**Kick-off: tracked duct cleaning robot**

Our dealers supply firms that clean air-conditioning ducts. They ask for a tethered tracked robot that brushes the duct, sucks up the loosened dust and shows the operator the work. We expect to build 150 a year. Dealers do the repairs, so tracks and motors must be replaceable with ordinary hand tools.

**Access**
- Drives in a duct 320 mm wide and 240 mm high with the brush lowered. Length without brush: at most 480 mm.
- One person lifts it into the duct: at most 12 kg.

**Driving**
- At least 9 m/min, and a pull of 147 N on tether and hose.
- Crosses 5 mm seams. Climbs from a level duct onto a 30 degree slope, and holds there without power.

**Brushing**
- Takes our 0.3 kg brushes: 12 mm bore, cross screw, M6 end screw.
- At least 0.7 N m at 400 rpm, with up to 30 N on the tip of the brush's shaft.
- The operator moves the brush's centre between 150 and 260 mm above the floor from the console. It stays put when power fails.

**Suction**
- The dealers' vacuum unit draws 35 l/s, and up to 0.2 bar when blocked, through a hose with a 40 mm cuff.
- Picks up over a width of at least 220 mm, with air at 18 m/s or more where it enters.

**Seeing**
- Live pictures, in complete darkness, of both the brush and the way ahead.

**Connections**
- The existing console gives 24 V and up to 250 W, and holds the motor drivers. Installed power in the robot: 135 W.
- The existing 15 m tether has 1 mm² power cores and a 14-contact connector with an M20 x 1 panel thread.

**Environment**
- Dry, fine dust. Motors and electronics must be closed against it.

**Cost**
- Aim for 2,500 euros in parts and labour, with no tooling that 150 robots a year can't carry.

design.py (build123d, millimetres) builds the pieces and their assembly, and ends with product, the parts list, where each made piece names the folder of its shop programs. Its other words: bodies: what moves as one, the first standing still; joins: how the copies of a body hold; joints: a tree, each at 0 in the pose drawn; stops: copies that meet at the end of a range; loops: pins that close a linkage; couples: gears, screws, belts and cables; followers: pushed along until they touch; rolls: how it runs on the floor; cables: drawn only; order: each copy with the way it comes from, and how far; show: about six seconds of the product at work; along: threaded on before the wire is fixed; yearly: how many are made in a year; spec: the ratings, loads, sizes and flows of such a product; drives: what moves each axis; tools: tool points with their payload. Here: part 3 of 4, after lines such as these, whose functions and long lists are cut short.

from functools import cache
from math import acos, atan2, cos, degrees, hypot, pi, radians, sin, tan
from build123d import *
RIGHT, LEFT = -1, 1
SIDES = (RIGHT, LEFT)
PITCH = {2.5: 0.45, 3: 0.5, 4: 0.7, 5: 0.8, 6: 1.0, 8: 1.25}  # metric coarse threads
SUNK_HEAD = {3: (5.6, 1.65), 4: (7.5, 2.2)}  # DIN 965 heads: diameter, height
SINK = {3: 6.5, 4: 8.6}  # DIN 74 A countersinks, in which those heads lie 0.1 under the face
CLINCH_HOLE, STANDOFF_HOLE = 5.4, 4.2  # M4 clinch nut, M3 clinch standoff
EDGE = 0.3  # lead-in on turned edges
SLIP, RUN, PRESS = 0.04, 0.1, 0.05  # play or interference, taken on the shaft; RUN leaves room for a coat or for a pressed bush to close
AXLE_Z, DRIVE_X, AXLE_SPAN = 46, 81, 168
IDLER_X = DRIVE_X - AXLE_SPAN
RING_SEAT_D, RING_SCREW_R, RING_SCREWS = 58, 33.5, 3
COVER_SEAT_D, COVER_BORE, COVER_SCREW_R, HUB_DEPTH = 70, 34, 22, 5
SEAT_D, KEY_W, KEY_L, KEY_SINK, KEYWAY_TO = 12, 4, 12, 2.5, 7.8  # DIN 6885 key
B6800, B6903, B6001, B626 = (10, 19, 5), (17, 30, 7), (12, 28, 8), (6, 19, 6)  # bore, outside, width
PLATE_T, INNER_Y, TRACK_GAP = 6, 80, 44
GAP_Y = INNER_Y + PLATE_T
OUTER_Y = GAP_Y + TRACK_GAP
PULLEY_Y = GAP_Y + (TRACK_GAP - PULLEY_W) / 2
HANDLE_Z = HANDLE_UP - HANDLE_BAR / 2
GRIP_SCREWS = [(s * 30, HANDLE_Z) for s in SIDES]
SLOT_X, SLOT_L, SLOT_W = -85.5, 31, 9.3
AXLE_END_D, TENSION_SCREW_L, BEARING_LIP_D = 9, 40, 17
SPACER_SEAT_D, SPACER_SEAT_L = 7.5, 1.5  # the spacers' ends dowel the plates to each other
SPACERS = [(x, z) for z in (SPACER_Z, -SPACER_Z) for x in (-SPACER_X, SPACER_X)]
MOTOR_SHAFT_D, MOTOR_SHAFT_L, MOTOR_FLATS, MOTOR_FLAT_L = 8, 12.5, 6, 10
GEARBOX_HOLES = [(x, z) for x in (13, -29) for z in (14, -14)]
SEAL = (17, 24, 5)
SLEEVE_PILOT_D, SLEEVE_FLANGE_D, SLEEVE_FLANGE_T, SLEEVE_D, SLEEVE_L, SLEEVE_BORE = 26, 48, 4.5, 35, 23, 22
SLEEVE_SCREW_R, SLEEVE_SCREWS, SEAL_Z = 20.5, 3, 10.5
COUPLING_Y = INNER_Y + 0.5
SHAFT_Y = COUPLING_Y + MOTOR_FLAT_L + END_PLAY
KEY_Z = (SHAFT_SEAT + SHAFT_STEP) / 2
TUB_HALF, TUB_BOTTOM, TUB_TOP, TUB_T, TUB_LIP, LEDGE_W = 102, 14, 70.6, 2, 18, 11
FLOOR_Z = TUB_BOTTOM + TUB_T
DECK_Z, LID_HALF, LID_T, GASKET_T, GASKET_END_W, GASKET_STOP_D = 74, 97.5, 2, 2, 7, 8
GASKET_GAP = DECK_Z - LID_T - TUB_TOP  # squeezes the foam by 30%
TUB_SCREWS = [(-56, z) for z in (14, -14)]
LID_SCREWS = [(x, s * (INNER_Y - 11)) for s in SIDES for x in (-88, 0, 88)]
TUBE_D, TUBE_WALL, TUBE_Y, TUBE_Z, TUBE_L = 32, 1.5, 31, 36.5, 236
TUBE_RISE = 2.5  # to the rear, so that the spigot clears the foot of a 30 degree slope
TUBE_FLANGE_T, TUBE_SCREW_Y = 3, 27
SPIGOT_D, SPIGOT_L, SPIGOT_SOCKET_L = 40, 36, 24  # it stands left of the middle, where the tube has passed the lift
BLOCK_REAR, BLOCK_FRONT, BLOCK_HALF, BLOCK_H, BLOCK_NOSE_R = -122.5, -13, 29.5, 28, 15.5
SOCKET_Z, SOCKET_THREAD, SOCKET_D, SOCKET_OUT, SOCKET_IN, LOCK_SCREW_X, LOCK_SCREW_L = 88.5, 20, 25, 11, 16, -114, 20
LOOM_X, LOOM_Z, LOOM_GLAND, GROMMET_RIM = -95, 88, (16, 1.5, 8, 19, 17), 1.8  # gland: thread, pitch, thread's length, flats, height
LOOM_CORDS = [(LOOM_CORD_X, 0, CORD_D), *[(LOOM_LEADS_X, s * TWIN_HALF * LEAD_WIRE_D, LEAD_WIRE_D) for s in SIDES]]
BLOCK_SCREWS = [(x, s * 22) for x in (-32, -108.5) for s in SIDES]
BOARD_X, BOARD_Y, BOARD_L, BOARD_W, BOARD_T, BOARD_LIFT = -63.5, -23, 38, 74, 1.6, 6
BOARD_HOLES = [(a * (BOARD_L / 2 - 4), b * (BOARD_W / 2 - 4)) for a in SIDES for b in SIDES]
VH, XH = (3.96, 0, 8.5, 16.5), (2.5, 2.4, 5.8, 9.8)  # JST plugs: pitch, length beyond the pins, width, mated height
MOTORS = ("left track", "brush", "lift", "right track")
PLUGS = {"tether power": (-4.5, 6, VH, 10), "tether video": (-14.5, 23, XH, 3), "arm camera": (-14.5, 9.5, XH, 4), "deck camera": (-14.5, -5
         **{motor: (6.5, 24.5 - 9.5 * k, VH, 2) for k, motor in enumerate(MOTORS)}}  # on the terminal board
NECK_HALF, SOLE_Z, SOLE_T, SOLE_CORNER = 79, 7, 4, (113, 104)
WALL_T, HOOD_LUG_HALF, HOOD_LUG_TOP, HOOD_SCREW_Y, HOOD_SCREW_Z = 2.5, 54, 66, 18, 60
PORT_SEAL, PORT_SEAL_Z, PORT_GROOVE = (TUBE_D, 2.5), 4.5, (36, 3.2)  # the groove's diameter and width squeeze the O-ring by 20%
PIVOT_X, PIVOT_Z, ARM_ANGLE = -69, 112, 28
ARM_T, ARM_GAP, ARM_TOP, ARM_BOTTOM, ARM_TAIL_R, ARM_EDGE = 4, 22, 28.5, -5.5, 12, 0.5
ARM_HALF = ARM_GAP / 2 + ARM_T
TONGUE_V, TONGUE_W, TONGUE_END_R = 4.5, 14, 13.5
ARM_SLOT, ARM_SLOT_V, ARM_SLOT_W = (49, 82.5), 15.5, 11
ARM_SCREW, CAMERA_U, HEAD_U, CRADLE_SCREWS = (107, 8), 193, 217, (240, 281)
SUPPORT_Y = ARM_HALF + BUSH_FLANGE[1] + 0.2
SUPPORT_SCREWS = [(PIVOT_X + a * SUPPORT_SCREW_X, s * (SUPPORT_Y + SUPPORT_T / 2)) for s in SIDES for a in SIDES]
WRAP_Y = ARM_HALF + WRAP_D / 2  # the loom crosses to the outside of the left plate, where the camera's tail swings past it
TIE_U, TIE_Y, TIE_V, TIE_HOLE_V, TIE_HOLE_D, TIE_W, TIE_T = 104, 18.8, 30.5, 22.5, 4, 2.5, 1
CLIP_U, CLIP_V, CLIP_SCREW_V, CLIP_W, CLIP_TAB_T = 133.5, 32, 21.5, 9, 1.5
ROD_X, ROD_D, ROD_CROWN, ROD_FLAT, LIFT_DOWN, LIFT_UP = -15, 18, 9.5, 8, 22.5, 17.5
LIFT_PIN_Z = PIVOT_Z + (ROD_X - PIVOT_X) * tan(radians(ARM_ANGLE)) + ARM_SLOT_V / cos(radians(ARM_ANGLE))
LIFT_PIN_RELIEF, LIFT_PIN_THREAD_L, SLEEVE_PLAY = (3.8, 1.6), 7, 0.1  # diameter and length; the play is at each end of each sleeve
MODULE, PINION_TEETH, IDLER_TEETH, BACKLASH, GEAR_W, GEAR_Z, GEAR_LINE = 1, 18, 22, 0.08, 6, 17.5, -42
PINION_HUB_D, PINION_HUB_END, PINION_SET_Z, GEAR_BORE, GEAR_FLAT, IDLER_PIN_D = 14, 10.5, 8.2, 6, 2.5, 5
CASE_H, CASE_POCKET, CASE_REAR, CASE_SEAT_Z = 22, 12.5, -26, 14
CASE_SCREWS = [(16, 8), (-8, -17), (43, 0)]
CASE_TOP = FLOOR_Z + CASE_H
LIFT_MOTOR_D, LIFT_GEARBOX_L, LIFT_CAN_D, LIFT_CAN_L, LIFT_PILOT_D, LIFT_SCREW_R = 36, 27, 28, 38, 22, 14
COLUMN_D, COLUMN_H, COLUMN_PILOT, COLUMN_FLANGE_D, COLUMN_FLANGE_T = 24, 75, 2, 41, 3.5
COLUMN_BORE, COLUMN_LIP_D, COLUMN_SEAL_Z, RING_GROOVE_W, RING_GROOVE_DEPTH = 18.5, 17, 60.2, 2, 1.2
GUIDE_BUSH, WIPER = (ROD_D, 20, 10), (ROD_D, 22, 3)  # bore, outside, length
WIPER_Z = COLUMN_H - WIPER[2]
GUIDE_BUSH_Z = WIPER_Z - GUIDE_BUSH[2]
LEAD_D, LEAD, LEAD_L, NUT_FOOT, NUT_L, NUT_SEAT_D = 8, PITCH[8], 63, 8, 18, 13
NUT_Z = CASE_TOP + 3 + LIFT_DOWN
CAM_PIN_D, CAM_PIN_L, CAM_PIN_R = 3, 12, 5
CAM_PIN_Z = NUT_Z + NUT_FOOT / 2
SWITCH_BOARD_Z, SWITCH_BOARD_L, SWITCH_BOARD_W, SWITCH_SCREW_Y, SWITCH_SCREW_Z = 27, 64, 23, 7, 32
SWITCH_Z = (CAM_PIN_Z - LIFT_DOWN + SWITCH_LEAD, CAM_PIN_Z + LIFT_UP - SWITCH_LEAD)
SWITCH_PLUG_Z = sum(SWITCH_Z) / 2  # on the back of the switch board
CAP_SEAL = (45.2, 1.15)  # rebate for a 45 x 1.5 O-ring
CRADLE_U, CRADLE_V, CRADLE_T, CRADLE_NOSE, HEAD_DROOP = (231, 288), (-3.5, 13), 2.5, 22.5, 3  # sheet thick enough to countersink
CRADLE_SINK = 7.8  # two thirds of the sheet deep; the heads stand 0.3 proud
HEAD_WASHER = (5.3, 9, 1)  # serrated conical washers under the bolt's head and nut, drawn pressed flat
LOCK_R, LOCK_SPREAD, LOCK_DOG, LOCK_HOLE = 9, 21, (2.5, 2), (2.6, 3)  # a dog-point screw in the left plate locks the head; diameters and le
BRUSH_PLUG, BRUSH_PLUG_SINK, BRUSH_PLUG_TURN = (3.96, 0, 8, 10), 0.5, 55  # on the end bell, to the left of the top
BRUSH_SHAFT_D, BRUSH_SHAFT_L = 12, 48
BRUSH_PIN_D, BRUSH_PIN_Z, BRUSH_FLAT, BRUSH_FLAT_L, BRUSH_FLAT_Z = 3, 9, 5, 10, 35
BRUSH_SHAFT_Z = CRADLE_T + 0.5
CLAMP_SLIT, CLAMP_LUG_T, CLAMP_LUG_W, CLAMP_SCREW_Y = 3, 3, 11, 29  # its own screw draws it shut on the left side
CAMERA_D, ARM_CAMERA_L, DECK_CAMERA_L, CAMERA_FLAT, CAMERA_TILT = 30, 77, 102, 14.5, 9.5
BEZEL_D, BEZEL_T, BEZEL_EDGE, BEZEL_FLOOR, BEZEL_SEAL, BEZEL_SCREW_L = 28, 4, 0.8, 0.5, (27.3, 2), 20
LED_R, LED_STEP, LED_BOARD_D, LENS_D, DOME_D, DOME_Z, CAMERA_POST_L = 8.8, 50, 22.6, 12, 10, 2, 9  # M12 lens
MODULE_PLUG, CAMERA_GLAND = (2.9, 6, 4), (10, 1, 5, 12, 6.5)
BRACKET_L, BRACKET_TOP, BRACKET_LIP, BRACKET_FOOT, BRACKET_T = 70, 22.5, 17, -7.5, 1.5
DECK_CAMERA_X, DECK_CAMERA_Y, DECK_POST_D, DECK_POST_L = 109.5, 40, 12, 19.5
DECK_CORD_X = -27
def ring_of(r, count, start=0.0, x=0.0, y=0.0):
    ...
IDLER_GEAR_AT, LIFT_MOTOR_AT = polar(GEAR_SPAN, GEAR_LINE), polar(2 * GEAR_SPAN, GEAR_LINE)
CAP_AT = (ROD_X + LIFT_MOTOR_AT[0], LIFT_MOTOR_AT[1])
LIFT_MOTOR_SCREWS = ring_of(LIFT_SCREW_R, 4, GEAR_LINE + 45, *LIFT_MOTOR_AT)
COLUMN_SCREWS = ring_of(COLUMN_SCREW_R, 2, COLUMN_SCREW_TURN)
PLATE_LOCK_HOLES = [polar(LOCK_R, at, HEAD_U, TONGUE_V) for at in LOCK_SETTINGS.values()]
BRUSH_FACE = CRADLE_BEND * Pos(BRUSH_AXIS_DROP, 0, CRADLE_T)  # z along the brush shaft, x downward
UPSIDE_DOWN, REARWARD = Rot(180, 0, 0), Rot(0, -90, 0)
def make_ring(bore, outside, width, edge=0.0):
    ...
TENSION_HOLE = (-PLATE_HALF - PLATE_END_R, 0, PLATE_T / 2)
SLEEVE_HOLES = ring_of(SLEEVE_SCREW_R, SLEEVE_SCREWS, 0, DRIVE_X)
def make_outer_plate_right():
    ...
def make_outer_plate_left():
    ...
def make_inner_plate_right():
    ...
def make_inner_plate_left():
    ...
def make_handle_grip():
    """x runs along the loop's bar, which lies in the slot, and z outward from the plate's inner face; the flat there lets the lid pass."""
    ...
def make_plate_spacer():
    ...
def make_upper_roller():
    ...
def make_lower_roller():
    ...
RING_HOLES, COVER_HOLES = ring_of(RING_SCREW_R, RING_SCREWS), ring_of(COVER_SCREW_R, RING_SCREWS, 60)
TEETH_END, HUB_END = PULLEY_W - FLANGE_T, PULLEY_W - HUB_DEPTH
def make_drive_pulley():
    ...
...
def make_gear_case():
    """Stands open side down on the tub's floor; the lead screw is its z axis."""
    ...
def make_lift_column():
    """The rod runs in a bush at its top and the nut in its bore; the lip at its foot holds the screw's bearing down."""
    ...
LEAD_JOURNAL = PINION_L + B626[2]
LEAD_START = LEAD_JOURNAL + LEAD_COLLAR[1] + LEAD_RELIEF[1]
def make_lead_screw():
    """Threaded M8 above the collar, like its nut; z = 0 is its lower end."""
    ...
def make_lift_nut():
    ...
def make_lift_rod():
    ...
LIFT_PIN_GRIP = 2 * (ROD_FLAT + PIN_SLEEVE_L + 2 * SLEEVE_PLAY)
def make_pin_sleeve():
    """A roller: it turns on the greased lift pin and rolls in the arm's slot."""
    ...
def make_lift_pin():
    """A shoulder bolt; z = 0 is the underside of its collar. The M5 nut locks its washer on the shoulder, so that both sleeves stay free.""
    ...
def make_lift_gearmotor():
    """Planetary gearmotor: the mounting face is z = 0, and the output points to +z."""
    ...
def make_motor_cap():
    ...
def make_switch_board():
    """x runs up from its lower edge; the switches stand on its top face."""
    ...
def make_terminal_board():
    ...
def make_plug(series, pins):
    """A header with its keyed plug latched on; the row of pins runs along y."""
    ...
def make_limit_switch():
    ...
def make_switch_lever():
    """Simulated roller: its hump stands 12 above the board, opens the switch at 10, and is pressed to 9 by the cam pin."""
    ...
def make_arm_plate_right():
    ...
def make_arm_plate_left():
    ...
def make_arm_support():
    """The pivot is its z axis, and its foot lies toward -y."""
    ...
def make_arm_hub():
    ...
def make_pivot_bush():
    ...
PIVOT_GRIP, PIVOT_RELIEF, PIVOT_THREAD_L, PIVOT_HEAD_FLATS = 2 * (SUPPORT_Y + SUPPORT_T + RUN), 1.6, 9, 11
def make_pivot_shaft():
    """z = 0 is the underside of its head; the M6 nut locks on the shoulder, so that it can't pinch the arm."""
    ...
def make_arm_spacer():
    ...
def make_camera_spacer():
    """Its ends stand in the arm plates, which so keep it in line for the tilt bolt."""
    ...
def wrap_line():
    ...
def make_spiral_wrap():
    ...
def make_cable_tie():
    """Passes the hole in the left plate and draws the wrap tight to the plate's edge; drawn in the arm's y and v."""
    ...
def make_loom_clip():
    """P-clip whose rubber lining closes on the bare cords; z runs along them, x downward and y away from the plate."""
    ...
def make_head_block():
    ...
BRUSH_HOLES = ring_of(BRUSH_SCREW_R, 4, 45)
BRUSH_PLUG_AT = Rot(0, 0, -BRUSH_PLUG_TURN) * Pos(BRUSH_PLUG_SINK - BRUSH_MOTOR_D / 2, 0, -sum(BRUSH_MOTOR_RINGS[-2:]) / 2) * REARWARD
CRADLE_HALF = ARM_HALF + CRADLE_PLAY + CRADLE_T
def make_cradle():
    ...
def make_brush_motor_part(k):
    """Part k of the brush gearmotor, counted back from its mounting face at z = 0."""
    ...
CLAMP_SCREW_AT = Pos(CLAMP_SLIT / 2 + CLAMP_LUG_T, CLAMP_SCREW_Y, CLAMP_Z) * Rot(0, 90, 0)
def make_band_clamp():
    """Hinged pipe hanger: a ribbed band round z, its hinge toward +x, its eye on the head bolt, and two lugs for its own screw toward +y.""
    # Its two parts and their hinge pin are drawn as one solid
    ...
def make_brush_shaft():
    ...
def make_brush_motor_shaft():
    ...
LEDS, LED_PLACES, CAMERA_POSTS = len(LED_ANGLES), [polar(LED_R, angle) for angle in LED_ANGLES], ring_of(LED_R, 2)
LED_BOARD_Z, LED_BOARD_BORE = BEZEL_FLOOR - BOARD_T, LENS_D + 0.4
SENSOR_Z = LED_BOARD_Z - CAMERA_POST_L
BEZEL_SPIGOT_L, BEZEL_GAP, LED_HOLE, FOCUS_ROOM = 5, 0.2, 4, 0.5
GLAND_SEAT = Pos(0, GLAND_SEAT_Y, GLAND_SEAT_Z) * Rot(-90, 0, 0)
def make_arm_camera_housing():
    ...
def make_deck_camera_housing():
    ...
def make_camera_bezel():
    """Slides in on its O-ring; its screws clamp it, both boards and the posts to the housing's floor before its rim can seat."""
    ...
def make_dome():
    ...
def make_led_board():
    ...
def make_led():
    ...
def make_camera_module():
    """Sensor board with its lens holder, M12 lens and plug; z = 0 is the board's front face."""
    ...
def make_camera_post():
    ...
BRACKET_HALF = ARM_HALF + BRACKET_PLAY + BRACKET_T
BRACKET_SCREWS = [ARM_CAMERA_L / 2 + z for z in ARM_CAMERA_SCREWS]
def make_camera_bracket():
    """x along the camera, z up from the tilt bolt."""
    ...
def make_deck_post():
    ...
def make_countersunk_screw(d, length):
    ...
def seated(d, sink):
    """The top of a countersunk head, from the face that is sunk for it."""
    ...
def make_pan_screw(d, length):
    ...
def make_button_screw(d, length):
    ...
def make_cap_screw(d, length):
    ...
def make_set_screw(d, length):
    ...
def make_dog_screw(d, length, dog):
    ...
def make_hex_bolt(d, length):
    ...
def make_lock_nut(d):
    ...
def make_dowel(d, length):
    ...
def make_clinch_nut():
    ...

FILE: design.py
def make_o_ring(bore, cord):
    with BuildPart() as ring:
        Torus((bore + cord) / 2, cord / 2)
    return ring.part


def make_bearing_rings(size):
    bore, outside, width = size
    split = bore + 0.32 * (outside - bore)
    return make_ring(bore, split, width, EDGE), make_ring(split + 0.5, outside, width, EDGE)


# Places
def across(side, x, z, out):
    """z points outward on that side, out from the middle, and y points up."""
    return Pos(x, side * out, z) * Rot(0, 0, 90 + 90 * side) * Rot(90, 0, 0)


def upright(side, out):
    """A plate drawn in side view, its inner face out from the middle."""
    return Pos(0, side * out, 0) * Rot(90, 0, 0)


def drive(side, out):
    return across(side, DRIVE_X, AXLE_Z, out)


def idler(side, out):
    return across(side, IDLER_X, AXLE_Z, out)


def forward(side):
    """Turns a piece on the left side so that its x points forward too."""
    return Rot(0, 0, 90 + 90 * side)


def set_screw_on(place, flat, length):
    """A set screw whose tip bears on a flat that looks toward +y of that place."""
    return place * Rot(-90, 0, 0) * Pos(0, 0, flat + length)


ARM = Pos(PIVOT_X, 0, PIVOT_Z) * Rot(0, -ARM_ANGLE, 0)
BRUSH = ARM * BRUSH_FACE
BRUSH_SHAFT = BRUSH * Pos(0, 0, BRUSH_SHAFT_Z)
BRACKET = ARM * Pos(CAMERA_U, 0, TONGUE_V) * Rot(0, CAMERA_TILT, 0)
ARM_CAMERA = BRACKET * Pos(ARM_CAMERA_L / 2, 0, BRACKET_TOP + CAMERA_FLAT) * Rot(0, 90, 0)
DECK_CAMERA = Pos(DECK_CAMERA_X, DECK_CAMERA_Y, DECK_Z + DECK_POST_L + CAMERA_FLAT) * Rot(0, 90, 0)
CAMERAS = (ARM_CAMERA, DECK_CAMERA)
CASE = Pos(ROD_X, 0, FLOOR_Z)
LEAD_SCREW = Pos(ROD_X, 0, GEAR_Z) * Rot(0, 0, 90)
LIFT_MOTOR = Pos(*CAP_AT, CASE_TOP) * Rot(0, 0, GEAR_LINE) * UPSIDE_DOWN
MESH = (90 - GEAR_LINE) % (360 / PINION_TEETH)  # how far the lead screw's pinion stands past a tooth on the line of centres
IDLER_GEAR = Pos(ROD_X + IDLER_GEAR_AT[0], IDLER_GEAR_AT[1], GEAR_Z)
MOTOR_PINION = Pos(*CAP_AT, GEAR_Z) * Rot(0, 0, GEAR_LINE + MESH)
SWITCH_BOARD = Location(Plane((ROD_X + CASE_REAR - BOARD_T, 0, SWITCH_BOARD_Z), x_dir=(0, 0, 1), z_dir=(1, 0, 0)))
SWITCHES = [SWITCH_BOARD * Pos(z - SWITCH_BOARD_Z, 0, BOARD_T) * Rot(0, 0, turn) for z, turn in zip(SWITCH_Z, (180, 0))]
SWITCH_PLUG = SWITCH_BOARD * Pos(SWITCH_PLUG_Z - SWITCH_BOARD_Z, 0) * UPSIDE_DOWN
BOARD = Pos(BOARD_X, BOARD_Y, FLOOR_Z + BOARD_LIFT)
HEADERS = {name: BOARD * Pos(x, y, BOARD_T) for name, (x, y, _, _) in PLUGS.items()}
PULLEYS = [drive(s, PULLEY_Y) * Rot(0, 0, 90) for s in SIDES] + [idler(s, PULLEY_Y) * Rot(0, 0, 90 - s * IDLER_PHASE) for s in SIDES]
LID_Z = DECK_Z - LID_T
TUBE = Pos(TUB_HALF, TUBE_Y, TUBE_Z) * Rot(0, TUBE_RISE, 0) * REARWARD
SPIGOT = TUBE * Pos(0, 0, TUBE_L - SPIGOT_SOCKET_L)
PORT = Pos(TUB_HALF, TUBE_Y, PORT_Z) * Rot(0, 90, 0)
LOOM_CLIP = ARM * Pos(CLIP_U, WRAP_Y, CLIP_V) * Rot(0, 90, 0)
HEAD_LOCK = ARM * across(LEFT, *PLATE_LOCK_HOLES[0], ARM_HALF)
WRAP_START, WRAP_END = (wrap_line().tangent_at(k).rotate(Axis.Y, -ARM_ANGLE) for k in (0, 1))
LOOM = Location(Plane((LOOM_X, BLOCK_HALF, LOOM_Z), x_dir=(WRAP_START.Z, 0, WRAP_START.X), z_dir=(0, LEFT, 0)))  # turned so that the cords run untwisted

if __name__ == "__main__":
    sunk_m4 = {length: seated(4, SINK[4]) * make_countersunk_screw(4, length) for length in (10, 12, 16)}
    sunk_m3 = {length: seated(3, SINK[3]) * make_countersunk_screw(3, length) for length in (8, 10, 12)}
    cradle_m4 = {length: seated(4, CRADLE_SINK) * make_countersunk_screw(4, length) for length in (8, 10)}
    pan_m3 = {length: make_pan_screw(3, length) for length in (6, 8, LOCK_SCREW_L, 30)}
    bezel_screw, cover_screw = make_pan_screw(2.5, BEZEL_SCREW_L), make_button_screw(3, 8)
    button_m4 = {length: make_button_screw(4, length) for length in (6, 8, 10)}
    cap_m3 = {length: make_cap_screw(3, length) for length in (10, 16, TENSION_SCREW_L)}
    set_m3, long_m4, end_screw = make_set_screw(3, 4), make_cap_screw(4, 35), make_button_screw(6, 12)
    washer_m4, washer_m5, washer_m6, nut_m5, nut_m6 = make_ring(4.3, 9, 0.8), make_ring(5.3, 10, 1), make_ring(6.4, 12, 1.6), make_lock_nut(5), make_lock_nut(6)
    ledge, clinch, standoff = make_tub_ledge(), make_clinch_nut(), make_ring(3, STANDOFF_HOLE, BOARD_LIFT + TUB_T)
    rings_6800, rings_6903, rings_6001, rings_626 = (make_bearing_rings(b) for b in (B6800, B6903, B6001, B626))
    track, spacer, upper_roller, lower_roller = make_track(), make_plate_spacer(), make_upper_roller(), make_lower_roller()
    drive_pulley, idler_pulley, flange, cover = make_drive_pulley(), make_idler_pulley(), make_pulley_flange(), make_pulley_cover()
    drive_shaft, key, distance_ring, sleeve, seal = make_drive_shaft(), make_key(), make_distance_ring(), make_bearing_sleeve(), make_ring(*SEAL)
    axle, idler_ring, gearmotor, coupling = make_idler_axle(), make_idler_ring(), make_track_gearmotor(), make_drive_coupling()
    grip = make_handle_grip()
    motor_shaft = make_motor_shaft(MOTOR_SHAFT_D, MOTOR_SHAFT_L, MOTOR_FLATS / 2, MOTOR_FLAT_L, 20, flats=2)

    pinion, pin_sleeve, switch, lever = make_lift_pinion(), make_pin_sleeve(), make_limit_switch(), make_switch_lever()
    support, bush, deck_post, gasket_stop = make_arm_support(), make_pivot_bush(), make_deck_post(), make_gasket_stop()
    bezel, dome, led_board, led, module, post = make_camera_bezel(), make_dome(), make_led_board(), make_led(), make_camera_module(), make_camera_post()
    bezel_seal, motor_plug, four_pin_plug = make_o_ring(25, 1.5), make_plug(VH, 2), make_plug(XH, 4)
    sole_boss, head_washer, camera_gland = make_sole_boss(), make_ring(*HEAD_WASHER), make_gland(CAMERA_GLAND)
    tension_y = (INNER_Y + PLATE_T / 2, OUTER_Y + PLATE_T / 2)
    idler_bearings = [idler(s, PULLEY_Y + z) for s in SIDES for z in (HUB_DEPTH, HUB_END - B6001[2])]
    lift_pin = [across(s, ROD_X, LIFT_PIN_Z, LIFT_PIN_GRIP / 2) for s in SIDES]
    tilt_bolt = [ARM * across(s, CAMERA_U, TONGUE_V, BRACKET_HALF) for s in SIDES]
    head_bolt = [ARM * across(s, HEAD_U, TONGUE_V, ARM_HALF) for s in SIDES]
    pivot = [across(s, PIVOT_X, PIVOT_Z, PIVOT_GRIP / 2) for s in SIDES]

    assembly = Compound(children=[
        Pos() * make_tub(),  # Tub-1
        *[Pos(s * (TUB_HALF - TUB_T - LEDGE_W / 2), 0, TUB_TOP - TUB_T) * ledge for s in SIDES],  # Tub ledge
        *[Pos(x, y, TUB_TOP - TUB_T) * UPSIDE_DOWN * clinch for x, y in LID_SCREWS],  # Lid nut
        *[across(s, x, AXLE_Z + z, INNER_Y - TUB_T) * UPSIDE_DOWN * clinch for s in SIDES for x, z in TUB_SCREWS],  # Wall nut
        *[Pos(TUB_HALF - TUB_T, s * HOOD_SCREW_Y, HOOD_SCREW_Z) * REARWARD * clinch for s in SIDES],  # Hood nut
        *[Pos(TUB_T - TUB_HALF, y, z) * Rot(0, 90, 0) * clinch for y, z in TUBE_SCREWS],  # Flange nut
        *[Pos(BOARD_X + x, BOARD_Y + y, TUB_BOTTOM) * standoff for x, y in BOARD_HOLES],  # Board standoff
        Pos(0, 0, AXLE_Z) * upright(RIGHT, INNER_Y) * make_inner_plate_right(),  # Inner plate right-1
        Pos(0, 0, AXLE_Z) * upright(LEFT, INNER_Y) * make_inner_plate_left(),  # Inner plate left-1
        Pos(0, 0, AXLE_Z) * upright(RIGHT, OUTER_Y) * make_outer_plate_right(),  # Outer plate right-1
        Pos(0, 0, AXLE_Z) * upright(LEFT, OUTER_Y) * make_outer_plate_left(),  # Outer plate left-1
        *[across(s, x, AXLE_Z + z, GAP_Y - SPACER_SEAT_L) * spacer for s in SIDES for x, z in SPACERS],  # Plate spacer
        *[across(s, x, AXLE_Z + z, INNER_Y) * UPSIDE_DOWN * sunk_m4[12] for s in SIDES for x, z in SPACERS],  # Inner plate screw
        *[across(s, x, AXLE_Z + z, OUTER_Y + PLATE_T) * sunk_m4[12] for s in SIDES for x, z in SPACERS],  # Outer plate screw
        *[across(s, x, AXLE_Z + z, GAP_Y) * sunk_m4[12] for s in SIDES for x, z in TUB_SCREWS],  # Wall screw
        *[across(s, 0, AXLE_Z + HANDLE_Z, INNER_Y) * grip for s in SIDES],  # Handle grip
        *[across(s, x, AXLE_Z + z, INNER_Y) * UPSIDE_DOWN * sunk_m3[12] for s in SIDES for x, z in GRIP_SCREWS],  # Grip screw
        *[across(s, x, AXLE_Z + z, GAP_Y + 0.3) * upper_roller for s in SIDES for x, z in SPACERS[:2]],  # Upper roller
        *[across(s, x, AXLE_Z + z, GAP_Y + 0.3) * lower_roller for s in SIDES for x, z in SPACERS[2:]],  # Lower roller
        *[drive(s, INNER_Y - TUB_T) * forward(s) * gearmotor for s in SIDES],  # Track gearmotor
        *[drive(s, INNER_Y - TUB_T) * motor_shaft for s in SIDES],  # Track motor shaft
        *[across(s, DRIVE_X + x, AXLE_Z + z, GAP_Y) * sunk_m4[16] for s in SIDES for x, z in GEARBOX_HOLES],  # Gearmotor screw
        *[drive(s, GAP_Y) * forward(s) * sleeve for s in SIDES],  # Bearing sleeve
        *[across(s, x, AXLE_Z + z, GAP_Y + SLEEVE_FLANGE_T) * cap_m3[10] for s in SIDES for x, z in SLEEVE_HOLES],  # Sleeve screw
        *[drive(s, GAP_Y + SEAL_Z) * seal for s in SIDES],  # Shaft seal
        *[drive(s, GAP_Y + SLEEVE_L - B6903[2]) * rings_6903[0] for s in SIDES],  # Sleeve bearing inner
        *[drive(s, GAP_Y + SLEEVE_L - B6903[2]) * rings_6903[1] for s in SIDES],  # Sleeve bearing outer
        *[drive(s, SHAFT_Y) * drive_shaft for s in SIDES],  # Drive shaft
        *[drive(s, COUPLING_Y) * coupling for s in SIDES],  # Drive coupling
        *[drive(s, SHAFT_Y) * Pos(0, SEAT_D / 2 - KEY_SINK, KEY_Z) * key for s in SIDES],  # Key
        *[place * drive_pulley for place in PULLEYS[:2]],  # Drive pulley
        *[place * idler_pulley for place in PULLEYS[2:]],  # Idler pulley
        *[place * flange for place in PULLEYS],  # Pulley flange
        *[place * Pos(x, y) * UPSIDE_DOWN * sunk_m3[10] for place in PULLEYS for x, y in RING_HOLES],  # Pulley screw
        *[place * cover for place in PULLEYS],  # Pulley cover
        *[place * Pos(x, y, TEETH_END) * cover_screw for place in PULLEYS for x, y in COVER_HOLES],  # Cover screw
        *[drive(s, PULLEY_Y + HUB_END) * distance_ring for s in SIDES],  # Distance ring
        *[drive(s, OUTER_Y) * rings_6800[0] for s in SIDES],  # Plate bearing inner
        *[drive(s, OUTER_Y) * rings_6800[1] for s in SIDES],  # Plate bearing outer
        *[drive(s, OUTER_Y + B6800[2]) * washer_m6 for s in SIDES],  # End washer
        *[drive(s, OUTER_Y + B6800[2] + 1.6) * end_screw for s in SIDES],  # End screw
        *[idler(s, INNER_Y + 0.2) * axle for s in SIDES],  # Idler axle
        *[place * rings_6001[0] for place in idler_bearings],  # Idler bearing inner
        *[place * rings_6001[1] for place in idler_bearings],  # Idler bearing outer
        *[idler(s, y) * idler_ring for s in SIDES for y in (GAP_Y + 0.15, PULLEY_Y + HUB_END)],  # Idler ring
        *[Pos(TENSION_HOLE[0], s * y, AXLE_Z) * REARWARD * cap_m3[TENSION_SCREW_L] for s in SIDES for y in tension_y],  # Tension screw
        *[Pos(0, 0, AXLE_Z) * upright(s, GAP_Y + TRACK_GAP / 2) * track for s in SIDES],  # Track
        TUBE * make_suction_tube(),  # Suction tube-1
        Pos(-TUB_HALF, TUBE_Y, TUBE_FLANGE_Z) * REARWARD * Rot(0, 0, 90) * make_tube_flange(),  # Tube flange-1
        SPIGOT * make_hose_spigot(),  # Hose spigot-1
        *[Pos(-TUB_HALF - TUBE_FLANGE_T, y, z) * REARWARD * button_m4[8] for y, z in TUBE_SCREWS],  # Flange screw
        Pos() * make_hood_shell(),  # Hood shell-1
        Pos() * make_hood_wall(),  # Hood wall-1
        PORT * make_hood_port(),  # Hood port-1
        PORT * Pos(0, 0, PORT_SEAL_Z) * make_o_ring(*PORT_SEAL),  # Port seal-1
        PORT * Pos(0, 0, GASKET_GAP - GASKET_T) * make_port_gasket(),  # Port gasket-1
        Pos() * make_hood_throat_right(),  # Hood throat right-1
        Pos() * make_hood_throat_left(),  # Hood throat left-1
        *[Pos(x, y, SOLE_TOP) * sole_boss for x, y in SOLE_SCREWS],  # Sole boss
        Pos(0, 0, SOLE_Z) * make_hood_sole(),  # Hood sole-1
        *[Pos(x, y, SOLE_Z) * UPSIDE_DOWN * sunk_m4[10] for x, y in SOLE_SCREWS],  # Sole screw
        *[Pos(TUB_HALF + WALL_T, s * HOOD_SCREW_Y, HOOD_SCREW_Z) * Rot(0, 90, 0) * button_m4[8] for s in SIDES],  # Hood screw
        BOARD * make_terminal_board(),  # Terminal board-1
        HEADERS["tether power"] * make_plug(VH, 10),  # Power plug-1
        HEADERS["tether video"] * make_plug(XH, 3),  # Video plug-1
        *[HEADERS[camera] * four_pin_plug for camera in ("arm camera", "deck camera")],  # Camera plug
        *[HEADERS[motor] * motor_plug for motor in MOTORS],  # Motor plug
        *[BOARD * Pos(x, y, BOARD_T) * pan_m3[6] for x, y in BOARD_HOLES],  # Board screw
        CASE * make_gear_case(),  # Gear case-1
        *[Pos(ROD_X + x, y, TUB_BOTTOM) * UPSIDE_DOWN * button_m4[10] for x, y in CASE_SCREWS],  # Case screw
        LIFT_MOTOR * make_lift_gearmotor(),  # Lift gearmotor-1
        MOTOR_PINION * Pos(0, 0, CASE_TOP - GEAR_Z) * Rot(0, 0, 90) * UPSIDE_DOWN * make_motor_shaft(GEAR_BORE, 20, GEAR_FLAT, 14, 10),  # Lift motor shaft-1
        *[CASE * Pos(x, y, CASE_POCKET) * UPSIDE_DOWN * cap_m3[16] for x, y in LIFT_MOTOR_SCREWS],  # Lift motor screw
        *[place * pinion for place in (MOTOR_PINION, LEAD_SCREW)],  # Lift pinion
        *[set_screw_on(place * Pos(0, 0, PINION_SET_Z) * Rot(0, 0, -90), GEAR_FLAT, 4) * set_m3 for place in (MOTOR_PINION, LEAD_SCREW)],  # Pinion set screw
        IDLER_GEAR * Rot(0, 0, GEAR_LINE + (180 - MESH * PINION_TEETH) / IDLER_TEETH) * make_lift_idler(),  # Lift idler-1
        IDLER_GEAR * make_idler_pin(),  # Idler pin-1
        LEAD_SCREW * make_lead_screw(),  # Lead screw-1
        CASE * Pos(0, 0, CASE_SEAT_Z) * rings_626[0],  # Screw bearing inner-1
        CASE * Pos(0, 0, CASE_SEAT_Z) * rings_626[1],  # Screw bearing outer-1
        Pos(ROD_X, 0, CASE_TOP) * make_lift_column(),  # Lift column-1
        *[Pos(ROD_X + x, y, CASE_TOP + COLUMN_FLANGE_T) * sunk_m3[8] for x, y in COLUMN_SCREWS],  # Column screw
        Pos(ROD_X, 0, CASE_TOP + GUIDE_BUSH_Z) * make_ring(*GUIDE_BUSH, EDGE),  # Guide bush-1
        Pos(ROD_X, 0, CASE_TOP + WIPER_Z) * make_ring(ROD_D - SLIP, *WIPER[1:]),  # Rod seal-1
        Pos(ROD_X, 0, CASE_TOP + COLUMN_SEAL_Z) * make_o_ring(21.5, 1.5),  # Column seal-1
        Pos(ROD_X, 0, NUT_Z) * make_lift_nut(),  # Lift nut-1
        Pos(ROD_X, 0, NUT_Z + NUT_FOOT) * make_lift_rod(),  # Lift rod-1
        Pos(ROD_X - CAM_PIN_R, 0, CAM_PIN_Z) * REARWARD * make_dowel(CAM_PIN_D, CAM_PIN_L),  # Cam pin-1
        *[across(s, ROD_X, LIFT_PIN_Z, ROD_FLAT + SLEEVE_PLAY) * pin_sleeve for s in SIDES],  # Pin sleeve
        lift_pin[0] * UPSIDE_DOWN * make_lift_pin(),  # Lift pin-1
        lift_pin[1] * washer_m5,  # Pin washer-1
        lift_pin[1] * Pos(0, 0, 1) * nut_m5,  # Lift pin nut-1
        SWITCH_BOARD * make_switch_board(),  # Switch board-1
        *[SWITCH_BOARD * Pos(SWITCH_SCREW_Z - SWITCH_BOARD_Z, s * SWITCH_SCREW_Y) * UPSIDE_DOWN * pan_m3[6] for s in SIDES],  # Switch board screw
        SWITCH_PLUG * four_pin_plug,  # Lift plug-1
        *[place * switch for place in SWITCHES],  # Limit switch
        *[place * lever for place in SWITCHES],  # Switch lever
        Pos(0, 0, (TUB_TOP + LID_Z - GASKET_T) / 2) * make_lid_gasket(),  # Lid gasket-1
        *[Pos(x, y, TUB_TOP) * gasket_stop for x, y in LID_SCREWS],  # Gasket stop
        Pos(0, 0, LID_Z) * make_lid(),  # Lid-1
        *[Pos(x, y, DECK_Z) * washer_m4 for x, y in LID_SCREWS],  # Lid washer
        *[Pos(x, y, DECK_Z + 0.8) * button_m4[8] for x, y in LID_SCREWS],  # Lid screw
        Pos(0, 0, DECK_Z) * make_rear_block(),  # Rear block-1
        Pos(0, 0, DECK_Z + GASKET_GAP - GASKET_T) * make_block_gasket(),  # Block gasket-1
        *[Pos(x, y, LID_Z) * UPSIDE_DOWN * button_m4[10] for x, y in BLOCK_SCREWS],  # Block screw
        *[across(s, PIVOT_X, PIVOT_Z, SUPPORT_Y) * support for s in SIDES],  # Arm support
        *[Pos(x, y, LID_Z) * UPSIDE_DOWN * long_m4 for x, y in SUPPORT_SCREWS],  # Support screw
        Pos(BLOCK_REAR, 0, SOCKET_Z) * REARWARD * make_tether_socket(),  # Tether socket-1
        *[across(s, LOCK_SCREW_X, SOCKET_Z, SOCKET_THREAD / 2 + LOCK_SCREW_L) * pan_m3[LOCK_SCREW_L] for s in SIDES],  # Socket lock screw
        LOOM * make_gland(LOOM_GLAND, LOOM_CORDS),  # Loom gland-1
        Pos(DECK_CORD_X, DECK_CAMERA_Y, DECK_Z) * make_grommet(DECK_CORD_HOLE, LID_T, 18),  # Deck grommet-1
        Pos(*CAP_AT, DECK_Z) * make_motor_cap(),  # Motor cap-1
        Pos(*CAP_AT, DECK_Z + CAP_SEAL[1] / 2) * make_o_ring(45, 1.5),  # Cap seal-1
        *[Pos(CAP_AT[0] + x, CAP_AT[1] + y, LID_Z) * UPSIDE_DOWN * pan_m3[8] for x, y in CAP_HOLES],  # Cap screw
        *[Pos(x, y, DECK_Z) * deck_post for x, y in DECK_POSTS],  # Deck post
        *[Pos(x, y, LID_Z) * UPSIDE_DOWN * pan_m3[30] for x, y in DECK_POSTS],  # Deck camera screw
        ARM * upright(RIGHT, ARM_GAP / 2) * make_arm_plate_right(),  # Arm plate right-1
        ARM * upright(LEFT, ARM_GAP / 2) * make_arm_plate_left(),  # Arm plate left-1
        ARM * upright(RIGHT, 0) * make_arm_hub(),  # Arm hub-1
        *[ARM * across(s, 0, 0, ARM_HALF) * bush for s in SIDES],  # Pivot bush
        pivot[0] * UPSIDE_DOWN * make_pivot_shaft(),  # Pivot shaft-1
        pivot[1] * washer_m6,  # Pivot washer-1
        pivot[1] * Pos(0, 0, 1.6) * nut_m6,  # Pivot nut-1
        ARM * across(RIGHT, *ARM_SCREW, -ARM_GAP / 2) * make_arm_spacer(),  # Arm spacer-1
        *[ARM * across(s, *ARM_SCREW, ARM_HALF) * sunk_m4[12] for s in SIDES],  # Arm screw
        ARM * across(RIGHT, CAMERA_U, TONGUE_V, -ARM_GAP / 2) * make_camera_spacer(),  # Camera spacer-1
        *[place * washer_m5 for place in tilt_bolt],  # Tilt washer
        tilt_bolt[0] * Pos(0, 0, 1) * make_hex_bolt(5, 45),  # Tilt bolt-1
        tilt_bolt[1] * Pos(0, 0, 1) * nut_m5,  # Tilt nut-1
        *[place * head_washer for place in head_bolt],  # Head washer
        head_bolt[0] * Pos(0, 0, HEAD_WASHER[2]) * make_cap_screw(5, 40),  # Head bolt-1
        head_bolt[1] * Pos(0, 0, HEAD_WASHER[2]) * nut_m5,  # Head nut-1
        HEAD_LOCK * make_dog_screw(4, ARM_T + LOCK_DOG[1], LOCK_DOG),  # Head lock screw-1
        ARM * make_spiral_wrap(),  # Spiral wrap-1
        ARM * Plane.YZ.offset(TIE_U).location * make_cable_tie(),  # Cable tie-1
        LOOM_CLIP * make_loom_clip(),  # Loom clip-1
        ARM * across(LEFT, CLIP_U, CLIP_SCREW_V, ARM_HALF + CLIP_TAB_T) * button_m4[6],  # Clip screw-1
        ARM * make_head_block(),  # Head block-1
        ARM * make_cradle(),  # Cradle-1
        *[ARM * across(s, u, TONGUE_V, CRADLE_HALF) * cradle_m4[10] for s in SIDES for u in CRADLE_SCREWS],  # Cradle screw
        BRUSH * make_brush_motor_part(0),  # Brush gearbox flange-1
        BRUSH * make_brush_motor_part(1),  # Brush gearbox-1
        BRUSH * make_brush_motor_part(2),  # Brush motor adapter-1
        BRUSH * make_brush_motor_part(3),  # Brush motor-1
        BRUSH * make_brush_motor_part(4),  # Brush motor end bell-1
        BRUSH * BRUSH_PLUG_AT * make_plug(BRUSH_PLUG, 2),  # Brush motor plug-1
        BRUSH * make_brush_motor_shaft(),  # Brush motor shaft-1
        *[BRUSH * Pos(x, y, CRADLE_T) * cradle_m4[8] for x, y in BRUSH_HOLES],  # Brush motor screw
        BRUSH * make_band_clamp(),  # Band clamp-1
        BRUSH * CLAMP_SCREW_AT * make_cap_screw(4, 12),  # Clamp screw-1
        BRUSH_SHAFT * make_brush_shaft(),  # Brush shaft-1
        BRUSH_SHAFT * Pos(BRUSH_SHAFT_D / 2, 0, BRUSH_PIN_Z) * REARWARD * make_dowel(BRUSH_PIN_D, BRUSH_SHAFT_D),  # Brush pin-1
        BRACKET * make_camera_bracket(),  # Camera bracket-1
        *[BRACKET * Pos(x, 0, BRACKET_TOP - BRACKET_T) * UPSIDE_DOWN * pan_m3[6] for x in BRACKET_SCREWS],  # Bracket screw
        ARM_CAMERA * make_arm_camera_housing(),  # Arm camera housing-1
        DECK_CAMERA * make_deck_camera_housing(),  # Deck camera housing-1
        ARM_CAMERA * GLAND_SEAT * camera_gland,  # Camera gland-1
        DECK_CAMERA * Pos(0, 0, -DECK_CAMERA_L) * UPSIDE_DOWN * camera_gland,  # Camera gland-2
        *[camera * bezel for camera in CAMERAS],  # Camera bezel
        *[camera * Pos(0, 0, (BEZEL_GAP - BEZEL_SEAL[1]) / 2) * bezel_seal for camera in CAMERAS],  # Bezel seal
        *[camera * Pos(0, 0, DOME_Z) * dome for camera in CAMERAS],  # Dome window
        *[camera * Pos(0, 0, LED_BOARD_Z) * led_board for camera in CAMERAS],  # LED board
        *[camera * Pos(x, y, BEZEL_FLOOR) * led for camera in CAMERAS for x, y in LED_PLACES],  # Infrared LED
        *[camera * Pos(x, y, SENSOR_Z) * post for camera in CAMERAS for x, y in CAMERA_POSTS],  # Camera post
        *[camera * Pos(0, 0, SENSOR_Z) * module for camera in CAMERAS],  # Camera module
        *[camera * Pos(x, y, BEZEL_T) * bezel_screw for camera in CAMERAS for x, y in CAMERA_POSTS],  # Bezel screw
    ])


def copies(name, *numbers):
    return [f"{name}-{k}" for k in numbers]


def every(name, count):
    return copies(name, *range(1, count + 1))


def sided(name, side, each=1):
    """The copies on one side; those of the right side come first."""
    first = 1 + each * (side == LEFT)
    return copies(name, *range(first, first + each))


def made(material, finish):
    return {"material": material, "finish": finish}


def thread(male, d, start, end, pitch=None):
    return {"male": male, "d": d, "pitch": pitch or PITCH[d], "from": list(start), "to": list(end)}


def countersunk(d, length, finish="stainless steel"):
    return {"bought": f"countersunk cross recess screw DIN 965 M{d}x{length} A2, head {SUNK_HEAD[d][0]}", "material": "stainless steel 304", "finish": finish,
            "threads": [thread(True, d, (0, 0, -SUNK_HEAD[d][1]), (0, 0, -length))]}


def standard(size, finish="stainless steel"):
    return {"bought": size, "finish": finish}


def unit(name, finish, grams, **more):
    return {"bought": name, "finish": finish, "grams": grams, **more}


def point(place, x=0.0, y=0.0, z=0.0):
    return [round(v, 3) for v in (place * Pos(x, y, z)).position]


def way(place, x=0.0, y=0.0, z=1.0):
    return [round(v, 5) for v in (place * Pos(x, y, z)).position - place.position]


ALU, SHEET_ALU, STAINLESS, FREE_STAINLESS, BRONZE, ACETAL = ("aluminium 6061-T6", "aluminium 5052-H32", "stainless steel 304", "stainless steel 303",
                                                           "phosphor bronze", "acetal (POM)")
YELLOW, BLACK, GREY, BRIGHT, STEEL = "#f5c400 paint", "#26262a paint", "#3c3c40 paint", "aluminium", "stainless steel"
TRACK_MOTOR = "DC worm gear motor 58 x 40, 24 V 30 W, 100:1, 38 rpm, 3.3 N m, self-locking, 8 mm shaft with two flats 6 across, thermal cut-out"
LIFT_MOTOR_NAME = "DC planetary gear motor 36 mm, 24 V 15 W, 27:1, 320 rpm, 0.3 N m, thermal cut-out"
BRUSH_MOTOR = ("DC planetary gear motor 42 mm, 24 V 50 W, 14:1, 450 rpm, 0.8 N m, sealed output bearings, 8 mm shaft with 3 mm cross hole, "
               "thermal cut-out, keyed 2-pin plug 10 A")
SWITCH = "microswitch 12.8 x 5.8 x 6.5 with simulated roller lever, 2 A 30 V DC"

MADE = {
    "Tub": made(STAINLESS, GREY), "Tub ledge": made(STAINLESS, GREY), "Lid": made(STAINLESS, GREY),
    "Lid gasket": made("foam", "black foam"), "Gasket stop": made(FREE_STAINLESS, STEEL),
    "Inner plate right": made(ALU, YELLOW), "Inner plate left": made(ALU, YELLOW),
    "Outer plate right": made(ALU, YELLOW), "Outer plate left": made(ALU, YELLOW), "Handle grip": made(ACETAL, "black plastic"),
    "Plate spacer": made(FREE_STAINLESS, STEEL), "Upper roller": made(ACETAL, "black plastic"), "Lower roller": made(ACETAL, "black plastic"),
    "Bearing sleeve": made(ALU, BRIGHT), "Drive shaft": made(FREE_STAINLESS, STEEL), "Distance ring": made(ALU, BRIGHT),
    "Drive pulley": made(ALU, BRIGHT), "Idler pulley": made(ALU, BRIGHT), "Pulley flange": made(ALU, BLACK), "Pulley cover": made(ALU, BRIGHT),
    "Idler axle": made(FREE_STAINLESS, STEEL), "Idler ring": made(ALU, BRIGHT), "Drive coupling": made(BRONZE, "bronze"),
    "Suction tube": made(STAINLESS, STEEL), "Tube flange": made(STAINLESS, STEEL), "Hose spigot": made(ALU, GREY),
    "Hood shell": made(STAINLESS, BLACK), "Hood wall": made(STAINLESS, BLACK), "Hood sole": made(ALU, BLACK), "Hood port": made(STAINLESS, BLACK),
    "Hood throat right": made(STAINLESS, BLACK), "Hood throat left": made(STAINLESS, BLACK), "Sole boss": made(STAINLESS, BLACK),
    "Port gasket": made("foam", "black foam"), "Block gasket": made("foam", "black foam"),
    "Terminal board": made("FR4", "green"), "Switch board": made("FR4", "green"), "LED board": made("FR4", "black"),
    "Gear case": made(ALU, BRIGHT), "Lift pinion": made("steel C45", "blackened steel"),
    "Lift idler": made(BRONZE, "bronze"), "Idler pin": made(FREE_STAINLESS, STEEL),
    "Lead screw": {**made(FREE_STAINLESS, STEEL), "threads": [thread(True, LEAD_D, (0, 0, LEAD_START), (0, 0, LEAD_JOURNAL + LEAD_L), LEAD)]},
    "Lift nut": {**made(BRONZE, "bronze"), "threads": [thread(False, LEAD_D, (0, 0, 0), (0, 0, NUT_L), LEAD)]},
    "Lift column": made(ALU, "grey anodised aluminium"), "Lift rod": made(FREE_STAINLESS, STEEL), "Pin sleeve": made(BRONZE, "bronze"),
    "Lift pin": made(FREE_STAINLESS, STEEL),
    "Rear block": made(ALU, BRIGHT), "Arm support": made(ALU, YELLOW), "Motor cap": made(ACETAL, "black plastic"), "Deck post": made(ALU, GREY),
    "Arm plate right": made(ALU, YELLOW), "Arm plate left": made(ALU, YELLOW), "Arm hub": made(ALU, BRIGHT), "Pivot bush": made(BRONZE, "bronze"),
    "Pivot shaft": made(FREE_STAINLESS, STEEL), "Arm spacer": made(ALU, BRIGHT), "Camera spacer": made(ALU, BRIGHT),
    "Head block": made(ALU, YELLOW), "Cradle": made(SHEET_ALU, YELLOW), "Brush shaft": made(FREE_STAINLESS, STEEL),
    "Camera bracket": made("steel DC01", "#55555a paint"),
    "Arm camera housing": made(ALU, BRIGHT), "Deck camera housing": made(ALU, BRIGHT), "Camera bezel": made("ABS", "black plastic"),
}
BOUGHT = {
    **{name: standard("CLINCH M4") for name in ("Lid nut", "Wall nut", "Hood nut", "Flange nut")},
    **{name: countersunk(4, 12) for name in ("Inner plate screw", "Outer plate screw", "Wall screw", "Arm screw")},
    "Pulley screw": countersunk(3, 10), "Column screw": countersunk(3, 8), "Grip screw": countersunk(3, 12),
    "Gearmotor screw": countersunk(4, 16), "Cradle screw": countersunk(4, 10), "Sole screw": countersunk(4, 10), "Brush motor screw": countersunk(4, 8),
    **{name: standard("ISO7380 M4x8", "blackened steel") for name in ("Flange screw", "Hood screw", "Lid screw")},
    **{name: standard("ISO7380 M4x10") for name in ("Case screw", "Block screw")},
    **{name: standard("ISO7045 M3x6") for name in ("Board screw", "Bracket screw", "Switch board screw")},
    **{name: standard("ISO2338 3x12") for name in ("Cam pin", "Brush pin")},
    **{name: standard("ISO7089 M6") for name in ("End washer", "Pivot washer")},
    **{name: standard("ISO7089 M5") for name in ("Tilt washer", "Pin washer")},
    **{name: standard("ISO7040 M5") for name in ("Tilt nut", "Head nut", "Lift pin nut")},
    **{f"{name} bearing {ring}": {"bought": f"BEARING {size}"} for name, size in (("Sleeve", 6903), ("Plate", 6800), ("Idler", 6001), ("Screw", 626))
       for ring in ("inner", "outer")},
    "Lid washer": standard("ISO7089 M4", "blackened steel"), "Board standoff": standard("STANDOFF M3x8"), "Sleeve screw": standard("ISO4762 M3x10"),
    "End screw": standard("ISO7380 M6x12"), "Cover screw": standard("ISO7380 M3x8"), "Cap screw": standard("ISO7045 M3x8"),
    # Threaded to the head: at the end of its take-up the axle lies 12 under it
    "Tension screw": {"bought": f"fully threaded socket cap screw M3x{TENSION_SCREW_L} A2, head as DIN 912", "material": STAINLESS, "finish": STEEL,
                      "threads": [thread(True, 3, (0, 0, -2 * PITCH[3]), (0, 0, -TENSION_SCREW_L))]},
    "Head lock screw": {"bought": "dog point set screw DIN 915 M4x6, 45H, zinc flake, with locking patch", "material": "alloy steel 42CrMo4",
                        "finish": "zinc steel", "threads": [thread(True, 4, (0, 0, 0), (0, 0, -ARM_T))]},
    "Head washer": unit("serrated conical spring washer VS5, 5.3 x 9 x 1", STEEL, 0.3, material="stainless spring steel 301"),
    "Clamp screw": standard("ISO4762 M4x12"), "Clip screw": standard("ISO7380 M4x6"),
    "Lift motor screw": standard("ISO4762 M3x16"), "Pinion set screw": standard("ISO4026 M3x4"),
    "Pivot nut": standard("ISO7040 M6"), "Support screw": standard("ISO4762 M4x35"),
    "Socket lock screw": standard("ISO7045 M3x20", "blackened steel"), "Deck camera screw": standard("ISO7045 M3x30"), "Tilt bolt": standard("ISO4017 M5x45"),
    "Head bolt": standard("ISO4762 M5x40"), "Bezel screw": standard("ISO7045 M2.5x20", "blackened steel"),
    "Cap seal": {"bought": "ORING 45x1.5"}, "Column seal": {"bought": "ORING 21.5x1.5"}, "Bezel seal": {"bought": "ORING 25x1.5"},
    "Port seal": {"bought": "ORING {}x{}".format(*PORT_SEAL)},
    "Power plug": unit("JST VH header and plug, 10 pins, 10 A", "white plastic", 6, material="PA6"),
    "Motor plug": unit("JST VH header and plug, 2 pins, 10 A", "white plastic", 1.2, material="PA6"),
    "Video plug": unit("JST XH header and plug, 3 pins, 3 A", "white plastic", 0.6, material="PA6"),
    **{name: unit("JST XH header and plug, 4 pins, 3 A", "white plastic", 0.8, material="PA6") for name in ("Camera plug", "Lift plug")},
    "Key": unit("parallel key DIN 6885 A 4x4x12", STEEL, 1.4, material=STAINLESS),
    "Guide bush": unit("PTFE-lined wrapped bush ISO 3547 18x20x10, bronze back", "bronze", 5, material=BRONZE),
    "Rod seal": unit("rod wiper 18x22x3, NBR lip in a steel case", "black rubber", 1, material="rubber NBR"),
    "Shaft seal": unit("radial shaft seal 17x24x5 NBR", "black rubber", 2, material="rubber NBR"),
    "Track": unit("corded rubber track 600-8M x 35, 75 HTD teeth inside, 84 tread lugs", "black rubber", 130, material="rubber CR"),
    "Track gearmotor": unit(TRACK_MOTOR, "zinc steel", 426, threads=[thread(False, 4, (x, y, 0), (x, y, -10)) for x, y in GEARBOX_HOLES]),
    "Track motor shaft": unit(TRACK_MOTOR, "steel", 14),
    "Lift gearmotor": unit(LIFT_MOTOR_NAME, "zinc steel", 230, threads=[thread(False, 3, (x, y, 0), (x, y, -8)) for x, y in ring_of(LIFT_SCREW_R, 4, 45)]),
    "Lift motor shaft": unit(LIFT_MOTOR_NAME, "steel", 6),
    "Brush gearbox flange": unit(BRUSH_MOTOR, BRIGHT, 50, threads=[thread(False, 4, (x, y, 0), (x, y, -8)) for x, y in BRUSH_HOLES]),
    "Brush gearbox": unit(BRUSH_MOTOR, "blackened steel", 185), "Brush motor adapter": unit(BRUSH_MOTOR, BRIGHT, 40),
    "Brush motor": unit(BRUSH_MOTOR, "black paint", 370), "Brush motor end bell": unit(BRUSH_MOTOR, BRIGHT, 35),
    "Brush motor shaft": unit(BRUSH_MOTOR, "steel", 10), "Brush motor plug": unit(BRUSH_MOTOR, "black plastic", 1),
    "Band clamp": unit("hinged pipe hanger clamp 43 x 22 with eye, closed by one M4 screw, stainless", STEEL, 50, material=STAINLESS,
                       threads=[thread(False, 4, *[point(CLAMP_SCREW_AT, z=-CLAMP_SLIT - k * CLAMP_LUG_T) for k in (1, 2)])]),
    "Limit switch": unit(SWITCH, "black plastic", 0.6), "Switch lever": unit(SWITCH, STEEL, 0.1, material="stainless spring steel 301"),
    "Tether socket": unit("keyed circular panel socket with screw coupling, 14 pins 5 A in a click-in insert, M20 x 1, IP67",
                          BLACK, 22, material=ALU, threads=[thread(True, SOCKET_THREAD, (0, 0, 0), (0, 0, -SOCKET_IN), 1)]),
    "Loom gland": unit("split cable gland M16 x 1.5, strain relieving, slit seal for cords of 3, 2 and 2 mm", "black plastic", 6, material="PA6",
                       threads=[thread(True, LOOM_GLAND[0], (0, 0, 0), (0, 0, -LOOM_GLAND[2]), LOOM_GLAND[1])]),
    "Deck grommet": unit("slit rubber grommet 3 x 15, 2 mm wall", "black rubber", 1.2, material="rubber EPDM"),
    "Camera gland": unit("cable gland M10 x 1, strain relieving, 7 mm through its body, slit seal for 3 mm cord", "black plastic", 2, material="PA6",
                         threads=[thread(True, CAMERA_GLAND[0], (0, 0, 0), (0, 0, -CAMERA_GLAND[2]), CAMERA_GLAND[1])]),
    "Spiral wrap": unit("spiral cable wrap 9 mm, polyethylene", "black plastic", 3, material="LDPE", flexible=True),
    "Cable tie": unit("cable tie 2.5 x 100", "black plastic", 0.3, material="PA6", flexible=True),
    "Loom clip": unit("rubber-lined P-clip DIN 3016, 5 mm, band 9 mm, for M4", "black rubber", 3, material=STAINLESS),
    "Dome window": unit("dark glass dome 10 mm with 12 mm flange, passes 90% at 850 nm", "#1c1c22 plastic", 0.5, material="glass"),
    "Infrared LED": unit("infrared LED 3 mm, 850 nm, 1.3 V 40 mA", "#20202a plastic", 0.1),
    "Camera post": unit("brass spacer 2.7 x 4 x 9", "brass", 0.5, material="brass C360"),
    "Camera module": unit("HD night vision camera board without infrared-cut filter, M12 x 0.5 lens, 12 V 1 W, composite video, JST SH plug",
                          "black plastic", 9),
}

HAND = {RIGHT: "right", LEFT: "left"}
UP, DOWN, AHEAD, BACK, ACROSS = [0, 0, 1], [0, 0, -1], [1, 0, 0], [-1, 0, 0], [0, 1, 0]
ROLLERS = [(f"{HAND[s]} {level.lower()} roller {k + 1}", sided(f"{level} roller", s, 2)[k], [x, s * (GAP_Y + TRACK_GAP / 2), AXLE_Z + z])
           for s in SIDES for level, row in (("Upper", SPACERS[:2]), ("Lower", SPACERS[2:])) for k, (x, z) in enumerate(row)]
TENSIONERS = [(f"{HAND[s]} {plate} tension screw", s, sided("Tension screw", s, 2)[k], y + PLATE_T / 2)
              for s in SIDES for k, (plate, y) in enumerate((("inner", INNER_Y), ("outer", OUTER_Y)))]
LEVERS = list(zip(("lower switch", "upper switch"), every("Switch lever", 2), SWITCHES))
TENSION_RANGE = [SLOT_X - (SLOT_L - AXLE_END_D) / 2 - IDLER_X, 9.3]  # from the slot's end until the pulley meets the upper roller
BACKED_OFF = -360 * TENSION_RANGE[1] / PITCH[3]
PIN_SLEEVES = [(f"{HAND[s]} pin sleeve", *sided("Pin sleeve", s), [ROD_X, s * LIFT_PIN_GRIP / 4, LIFT_PIN_Z]) for s in SIDES]
LOCK_BACKED_OFF = -360 * 4  # four turns draw the dog out of the head block
TERMINAL_PLUGS = ["Power plug-1", "Video plug-1", *[f"Camera plug-{k}" for k in (1, 2)], *[f"Motor plug-{k + 1}" for k in range(len(MOTORS))]]
HOOD_THROATS = [f"Hood throat {HAND[s]}-1" for s in SIDES]
BRUSH_MOTOR_PARTS = ["Brush gearbox flange-1", "Brush gearbox-1", "Brush motor adapter-1", "Brush motor-1", "Brush motor end bell-1", "Brush motor plug-1"]


def arm_angle(lift):
    reach, height = ROD_X - PIVOT_X, LIFT_PIN_Z + lift - PIVOT_Z
    return round(degrees(atan2(height, reach) + acos(ARM_SLOT_V / hypot(reach, height))) - 90 - ARM_ANGLE, 2)


def camera_front(k):
    """What lies in the front of camera k."""
    side = SIDES[k - 1]
    return [copy for name, each in (("Camera bezel", 1), ("Bezel seal", 1), ("Dome window", 1), ("LED board", 1), ("Infrared LED", LEDS), ("Camera post", 2),
                                    ("Camera module", 1), ("Bezel screw", 2)) for copy in sided(name, side, each)]


def flange_parts(flange, screw, k):
    """A flange of pulley k, and its screws."""
    return [f"{flange}-{k}", *copies(screw, *range(RING_SCREWS * (k - 1) + 1, RING_SCREWS * k + 1))]


def pulley_parts(k):
    return flange_parts("Pulley flange", "Pulley screw", k) + flange_parts("Pulley cover", "Cover screw", k)


BODIES = {"frame": ["Tub-1"]}
for s, k in zip(SIDES, (1, 2)):
    BODIES[f"{HAND[s]} drive"] = [f"{name}-{k}" for name in ("Track motor shaft", "Drive coupling", "Drive shaft", "Key", "Drive pulley",
                                                             "Distance ring", "Sleeve bearing inner", "Plate bearing inner", "End washer",
                                                             "End screw")] + pulley_parts(k)
    BODIES[f"{HAND[s]} axle"] = [f"Idler axle-{k}", *sided("Idler bearing inner", s, 2), *sided("Idler ring", s, 2)]
    BODIES[f"{HAND[s]} idler"] = [f"Idler pulley-{k}", *sided("Idler bearing outer", s, 2), *pulley_parts(k + 2)]
BODIES.update({name: [copy] for name, copy, _ in ROLLERS + LEVERS + PIN_SLEEVES})
BODIES.update({name: [copy] for name, _, copy, _ in TENSIONERS})
BODIES.update({
    "lift motor": ["Lift motor shaft-1", "Lift pinion-1", "Pinion set screw-1"],
    "lift idler": ["Lift idler-1"],
    "lift screw": ["Lead screw-1", "Lift pinion-2", "Pinion set screw-2", "Screw bearing inner-1"],
    "rod": ["Lift nut-1", "Lift rod-1", "Cam pin-1", "Lift pin-1", "Pin washer-1", "Lift pin nut-1"],
    "arm": ["Arm plate right-1", "Arm plate left-1", "Arm hub-1", *every("Pivot bush", 2), "Arm spacer-1", *every("Arm screw", 2), "Camera spacer-1",
            *every("Tilt washer", 2), "Tilt bolt-1", "Tilt nut-1", "Head bolt-1", *every("Head washer", 2), "Head nut-1", "Spiral wrap-1", "Cable tie-1",
            "Loom clip-1", "Clip screw-1"],
    "head lock": ["Head lock screw-1"],
    "head": ["Head block-1", "Cradle-1", *every("Cradle screw", 4), *BRUSH_MOTOR_PARTS, *every("Brush motor screw", 4), "Band clamp-1", "Clamp screw-1"],
    "brush": ["Brush motor shaft-1", "Brush shaft-1", "Brush pin-1"],
    "camera": ["Camera bracket-1", *every("Bracket screw", 2), "Arm camera housing-1", "Camera gland-1", *camera_front(1)],
})

# The clinch nuts and standoffs are of the hardened kind for stainless sheet; the seals carry their own press allowance
JOINS = [
    *[[copy, "Tub-1", "press"] for name, count in (("Lid nut", 6), ("Wall nut", 4), ("Hood nut", 2), ("Flange nut", 2), ("Board standoff", 4))
      for copy in every(name, count)],
    *[[f"{a}-{k}", f"{b}-{k}", "press"] for k in (1, 2)
      for a, b in (("Shaft seal", "Bearing sleeve"), ("Sleeve bearing outer", "Bearing sleeve"), ("Sleeve bearing inner", "Drive shaft"))],
    ["Plate bearing outer-1", "Outer plate right-1", "press"], ["Plate bearing outer-2", "Outer plate left-1", "press"],
    *[[f"Idler bearing {ring}-{k}", f"Idler {seat}-{(k + 1) // 2}", "press"] for k in range(1, 5) for ring, seat in (("outer", "pulley"), ("inner", "axle"))],
    ["Tube flange-1", "Suction tube-1", "weld"], ["Hose spigot-1", "Suction tube-1", "glue"],  # TIG; retaining compound
    ["Hood shell-1", "Hood wall-1", "weld"], *[[copy, "Hood wall-1", "weld"] for copy in every("Sole boss", 4)],  # TIG
    *[[copy, sheet, "weld"] for copy in ("Hood port-1", *HOOD_THROATS) for sheet in ("Hood wall-1", "Hood shell-1")],
    *[[copy, "Tub-1", "weld"] for copy in every("Tub ledge", 2)],
    ["Lid gasket-1", "Tub-1", "glue"], ["Block gasket-1", "Rear block-1", "glue"], ["Port gasket-1", "Hood port-1", "glue"],  # self-adhesive foam
    ["Screw bearing outer-1", "Gear case-1", "press"], ["Idler pin-1", "Gear case-1", "press"],
    ["Lift nut-1", "Lift rod-1", "press"], ["Cam pin-1", "Lift nut-1", "press"],
    ["Guide bush-1", "Lift column-1", "press"], ["Rod seal-1", "Lift column-1", "press"],
    *[[copy, "Switch board-1", "solder"] for copy in [*every("Limit switch", 2), "Lift plug-1"]],
    *[[copy, "Terminal board-1", "solder"] for copy in TERMINAL_PLUGS],
    *[[copy, f"LED board-{k}", "solder"] for s, k in zip(SIDES, (1, 2)) for copy in sided("Infrared LED", s, LEDS)],
    ["Arm hub-1", "Arm plate right-1", "press"], ["Arm hub-1", "Arm plate left-1", "press"], *[[copy, "Arm hub-1", "press"] for copy in every("Pivot bush", 2)],
    *[[copy, f"Camera bezel-{k}", "glue"] for s, k in zip(SIDES, (1, 2)) for copy in [f"Dome window-{k}", *sided("Infrared LED", s, LEDS)]],  # clear silicone
    *[[copy, f"LED board-{k}", "glue"] for s, k in zip(SIDES, (1, 2)) for copy in sided("Camera post", s, 2)],
    ["Brush pin-1", "Brush shaft-1", "press"],
    ["Band clamp-1", "Brush motor-1", "clamp"], ["Cable tie-1", "Arm plate left-1", "tie"], ["Cable tie-1", "Spiral wrap-1", "tie"],
]


def hinge(name, on, moves, at, axis, **more):
    return {"name": name, "type": "hinge", "on": on, "moves": moves, "at": at, "axis": axis, **more}
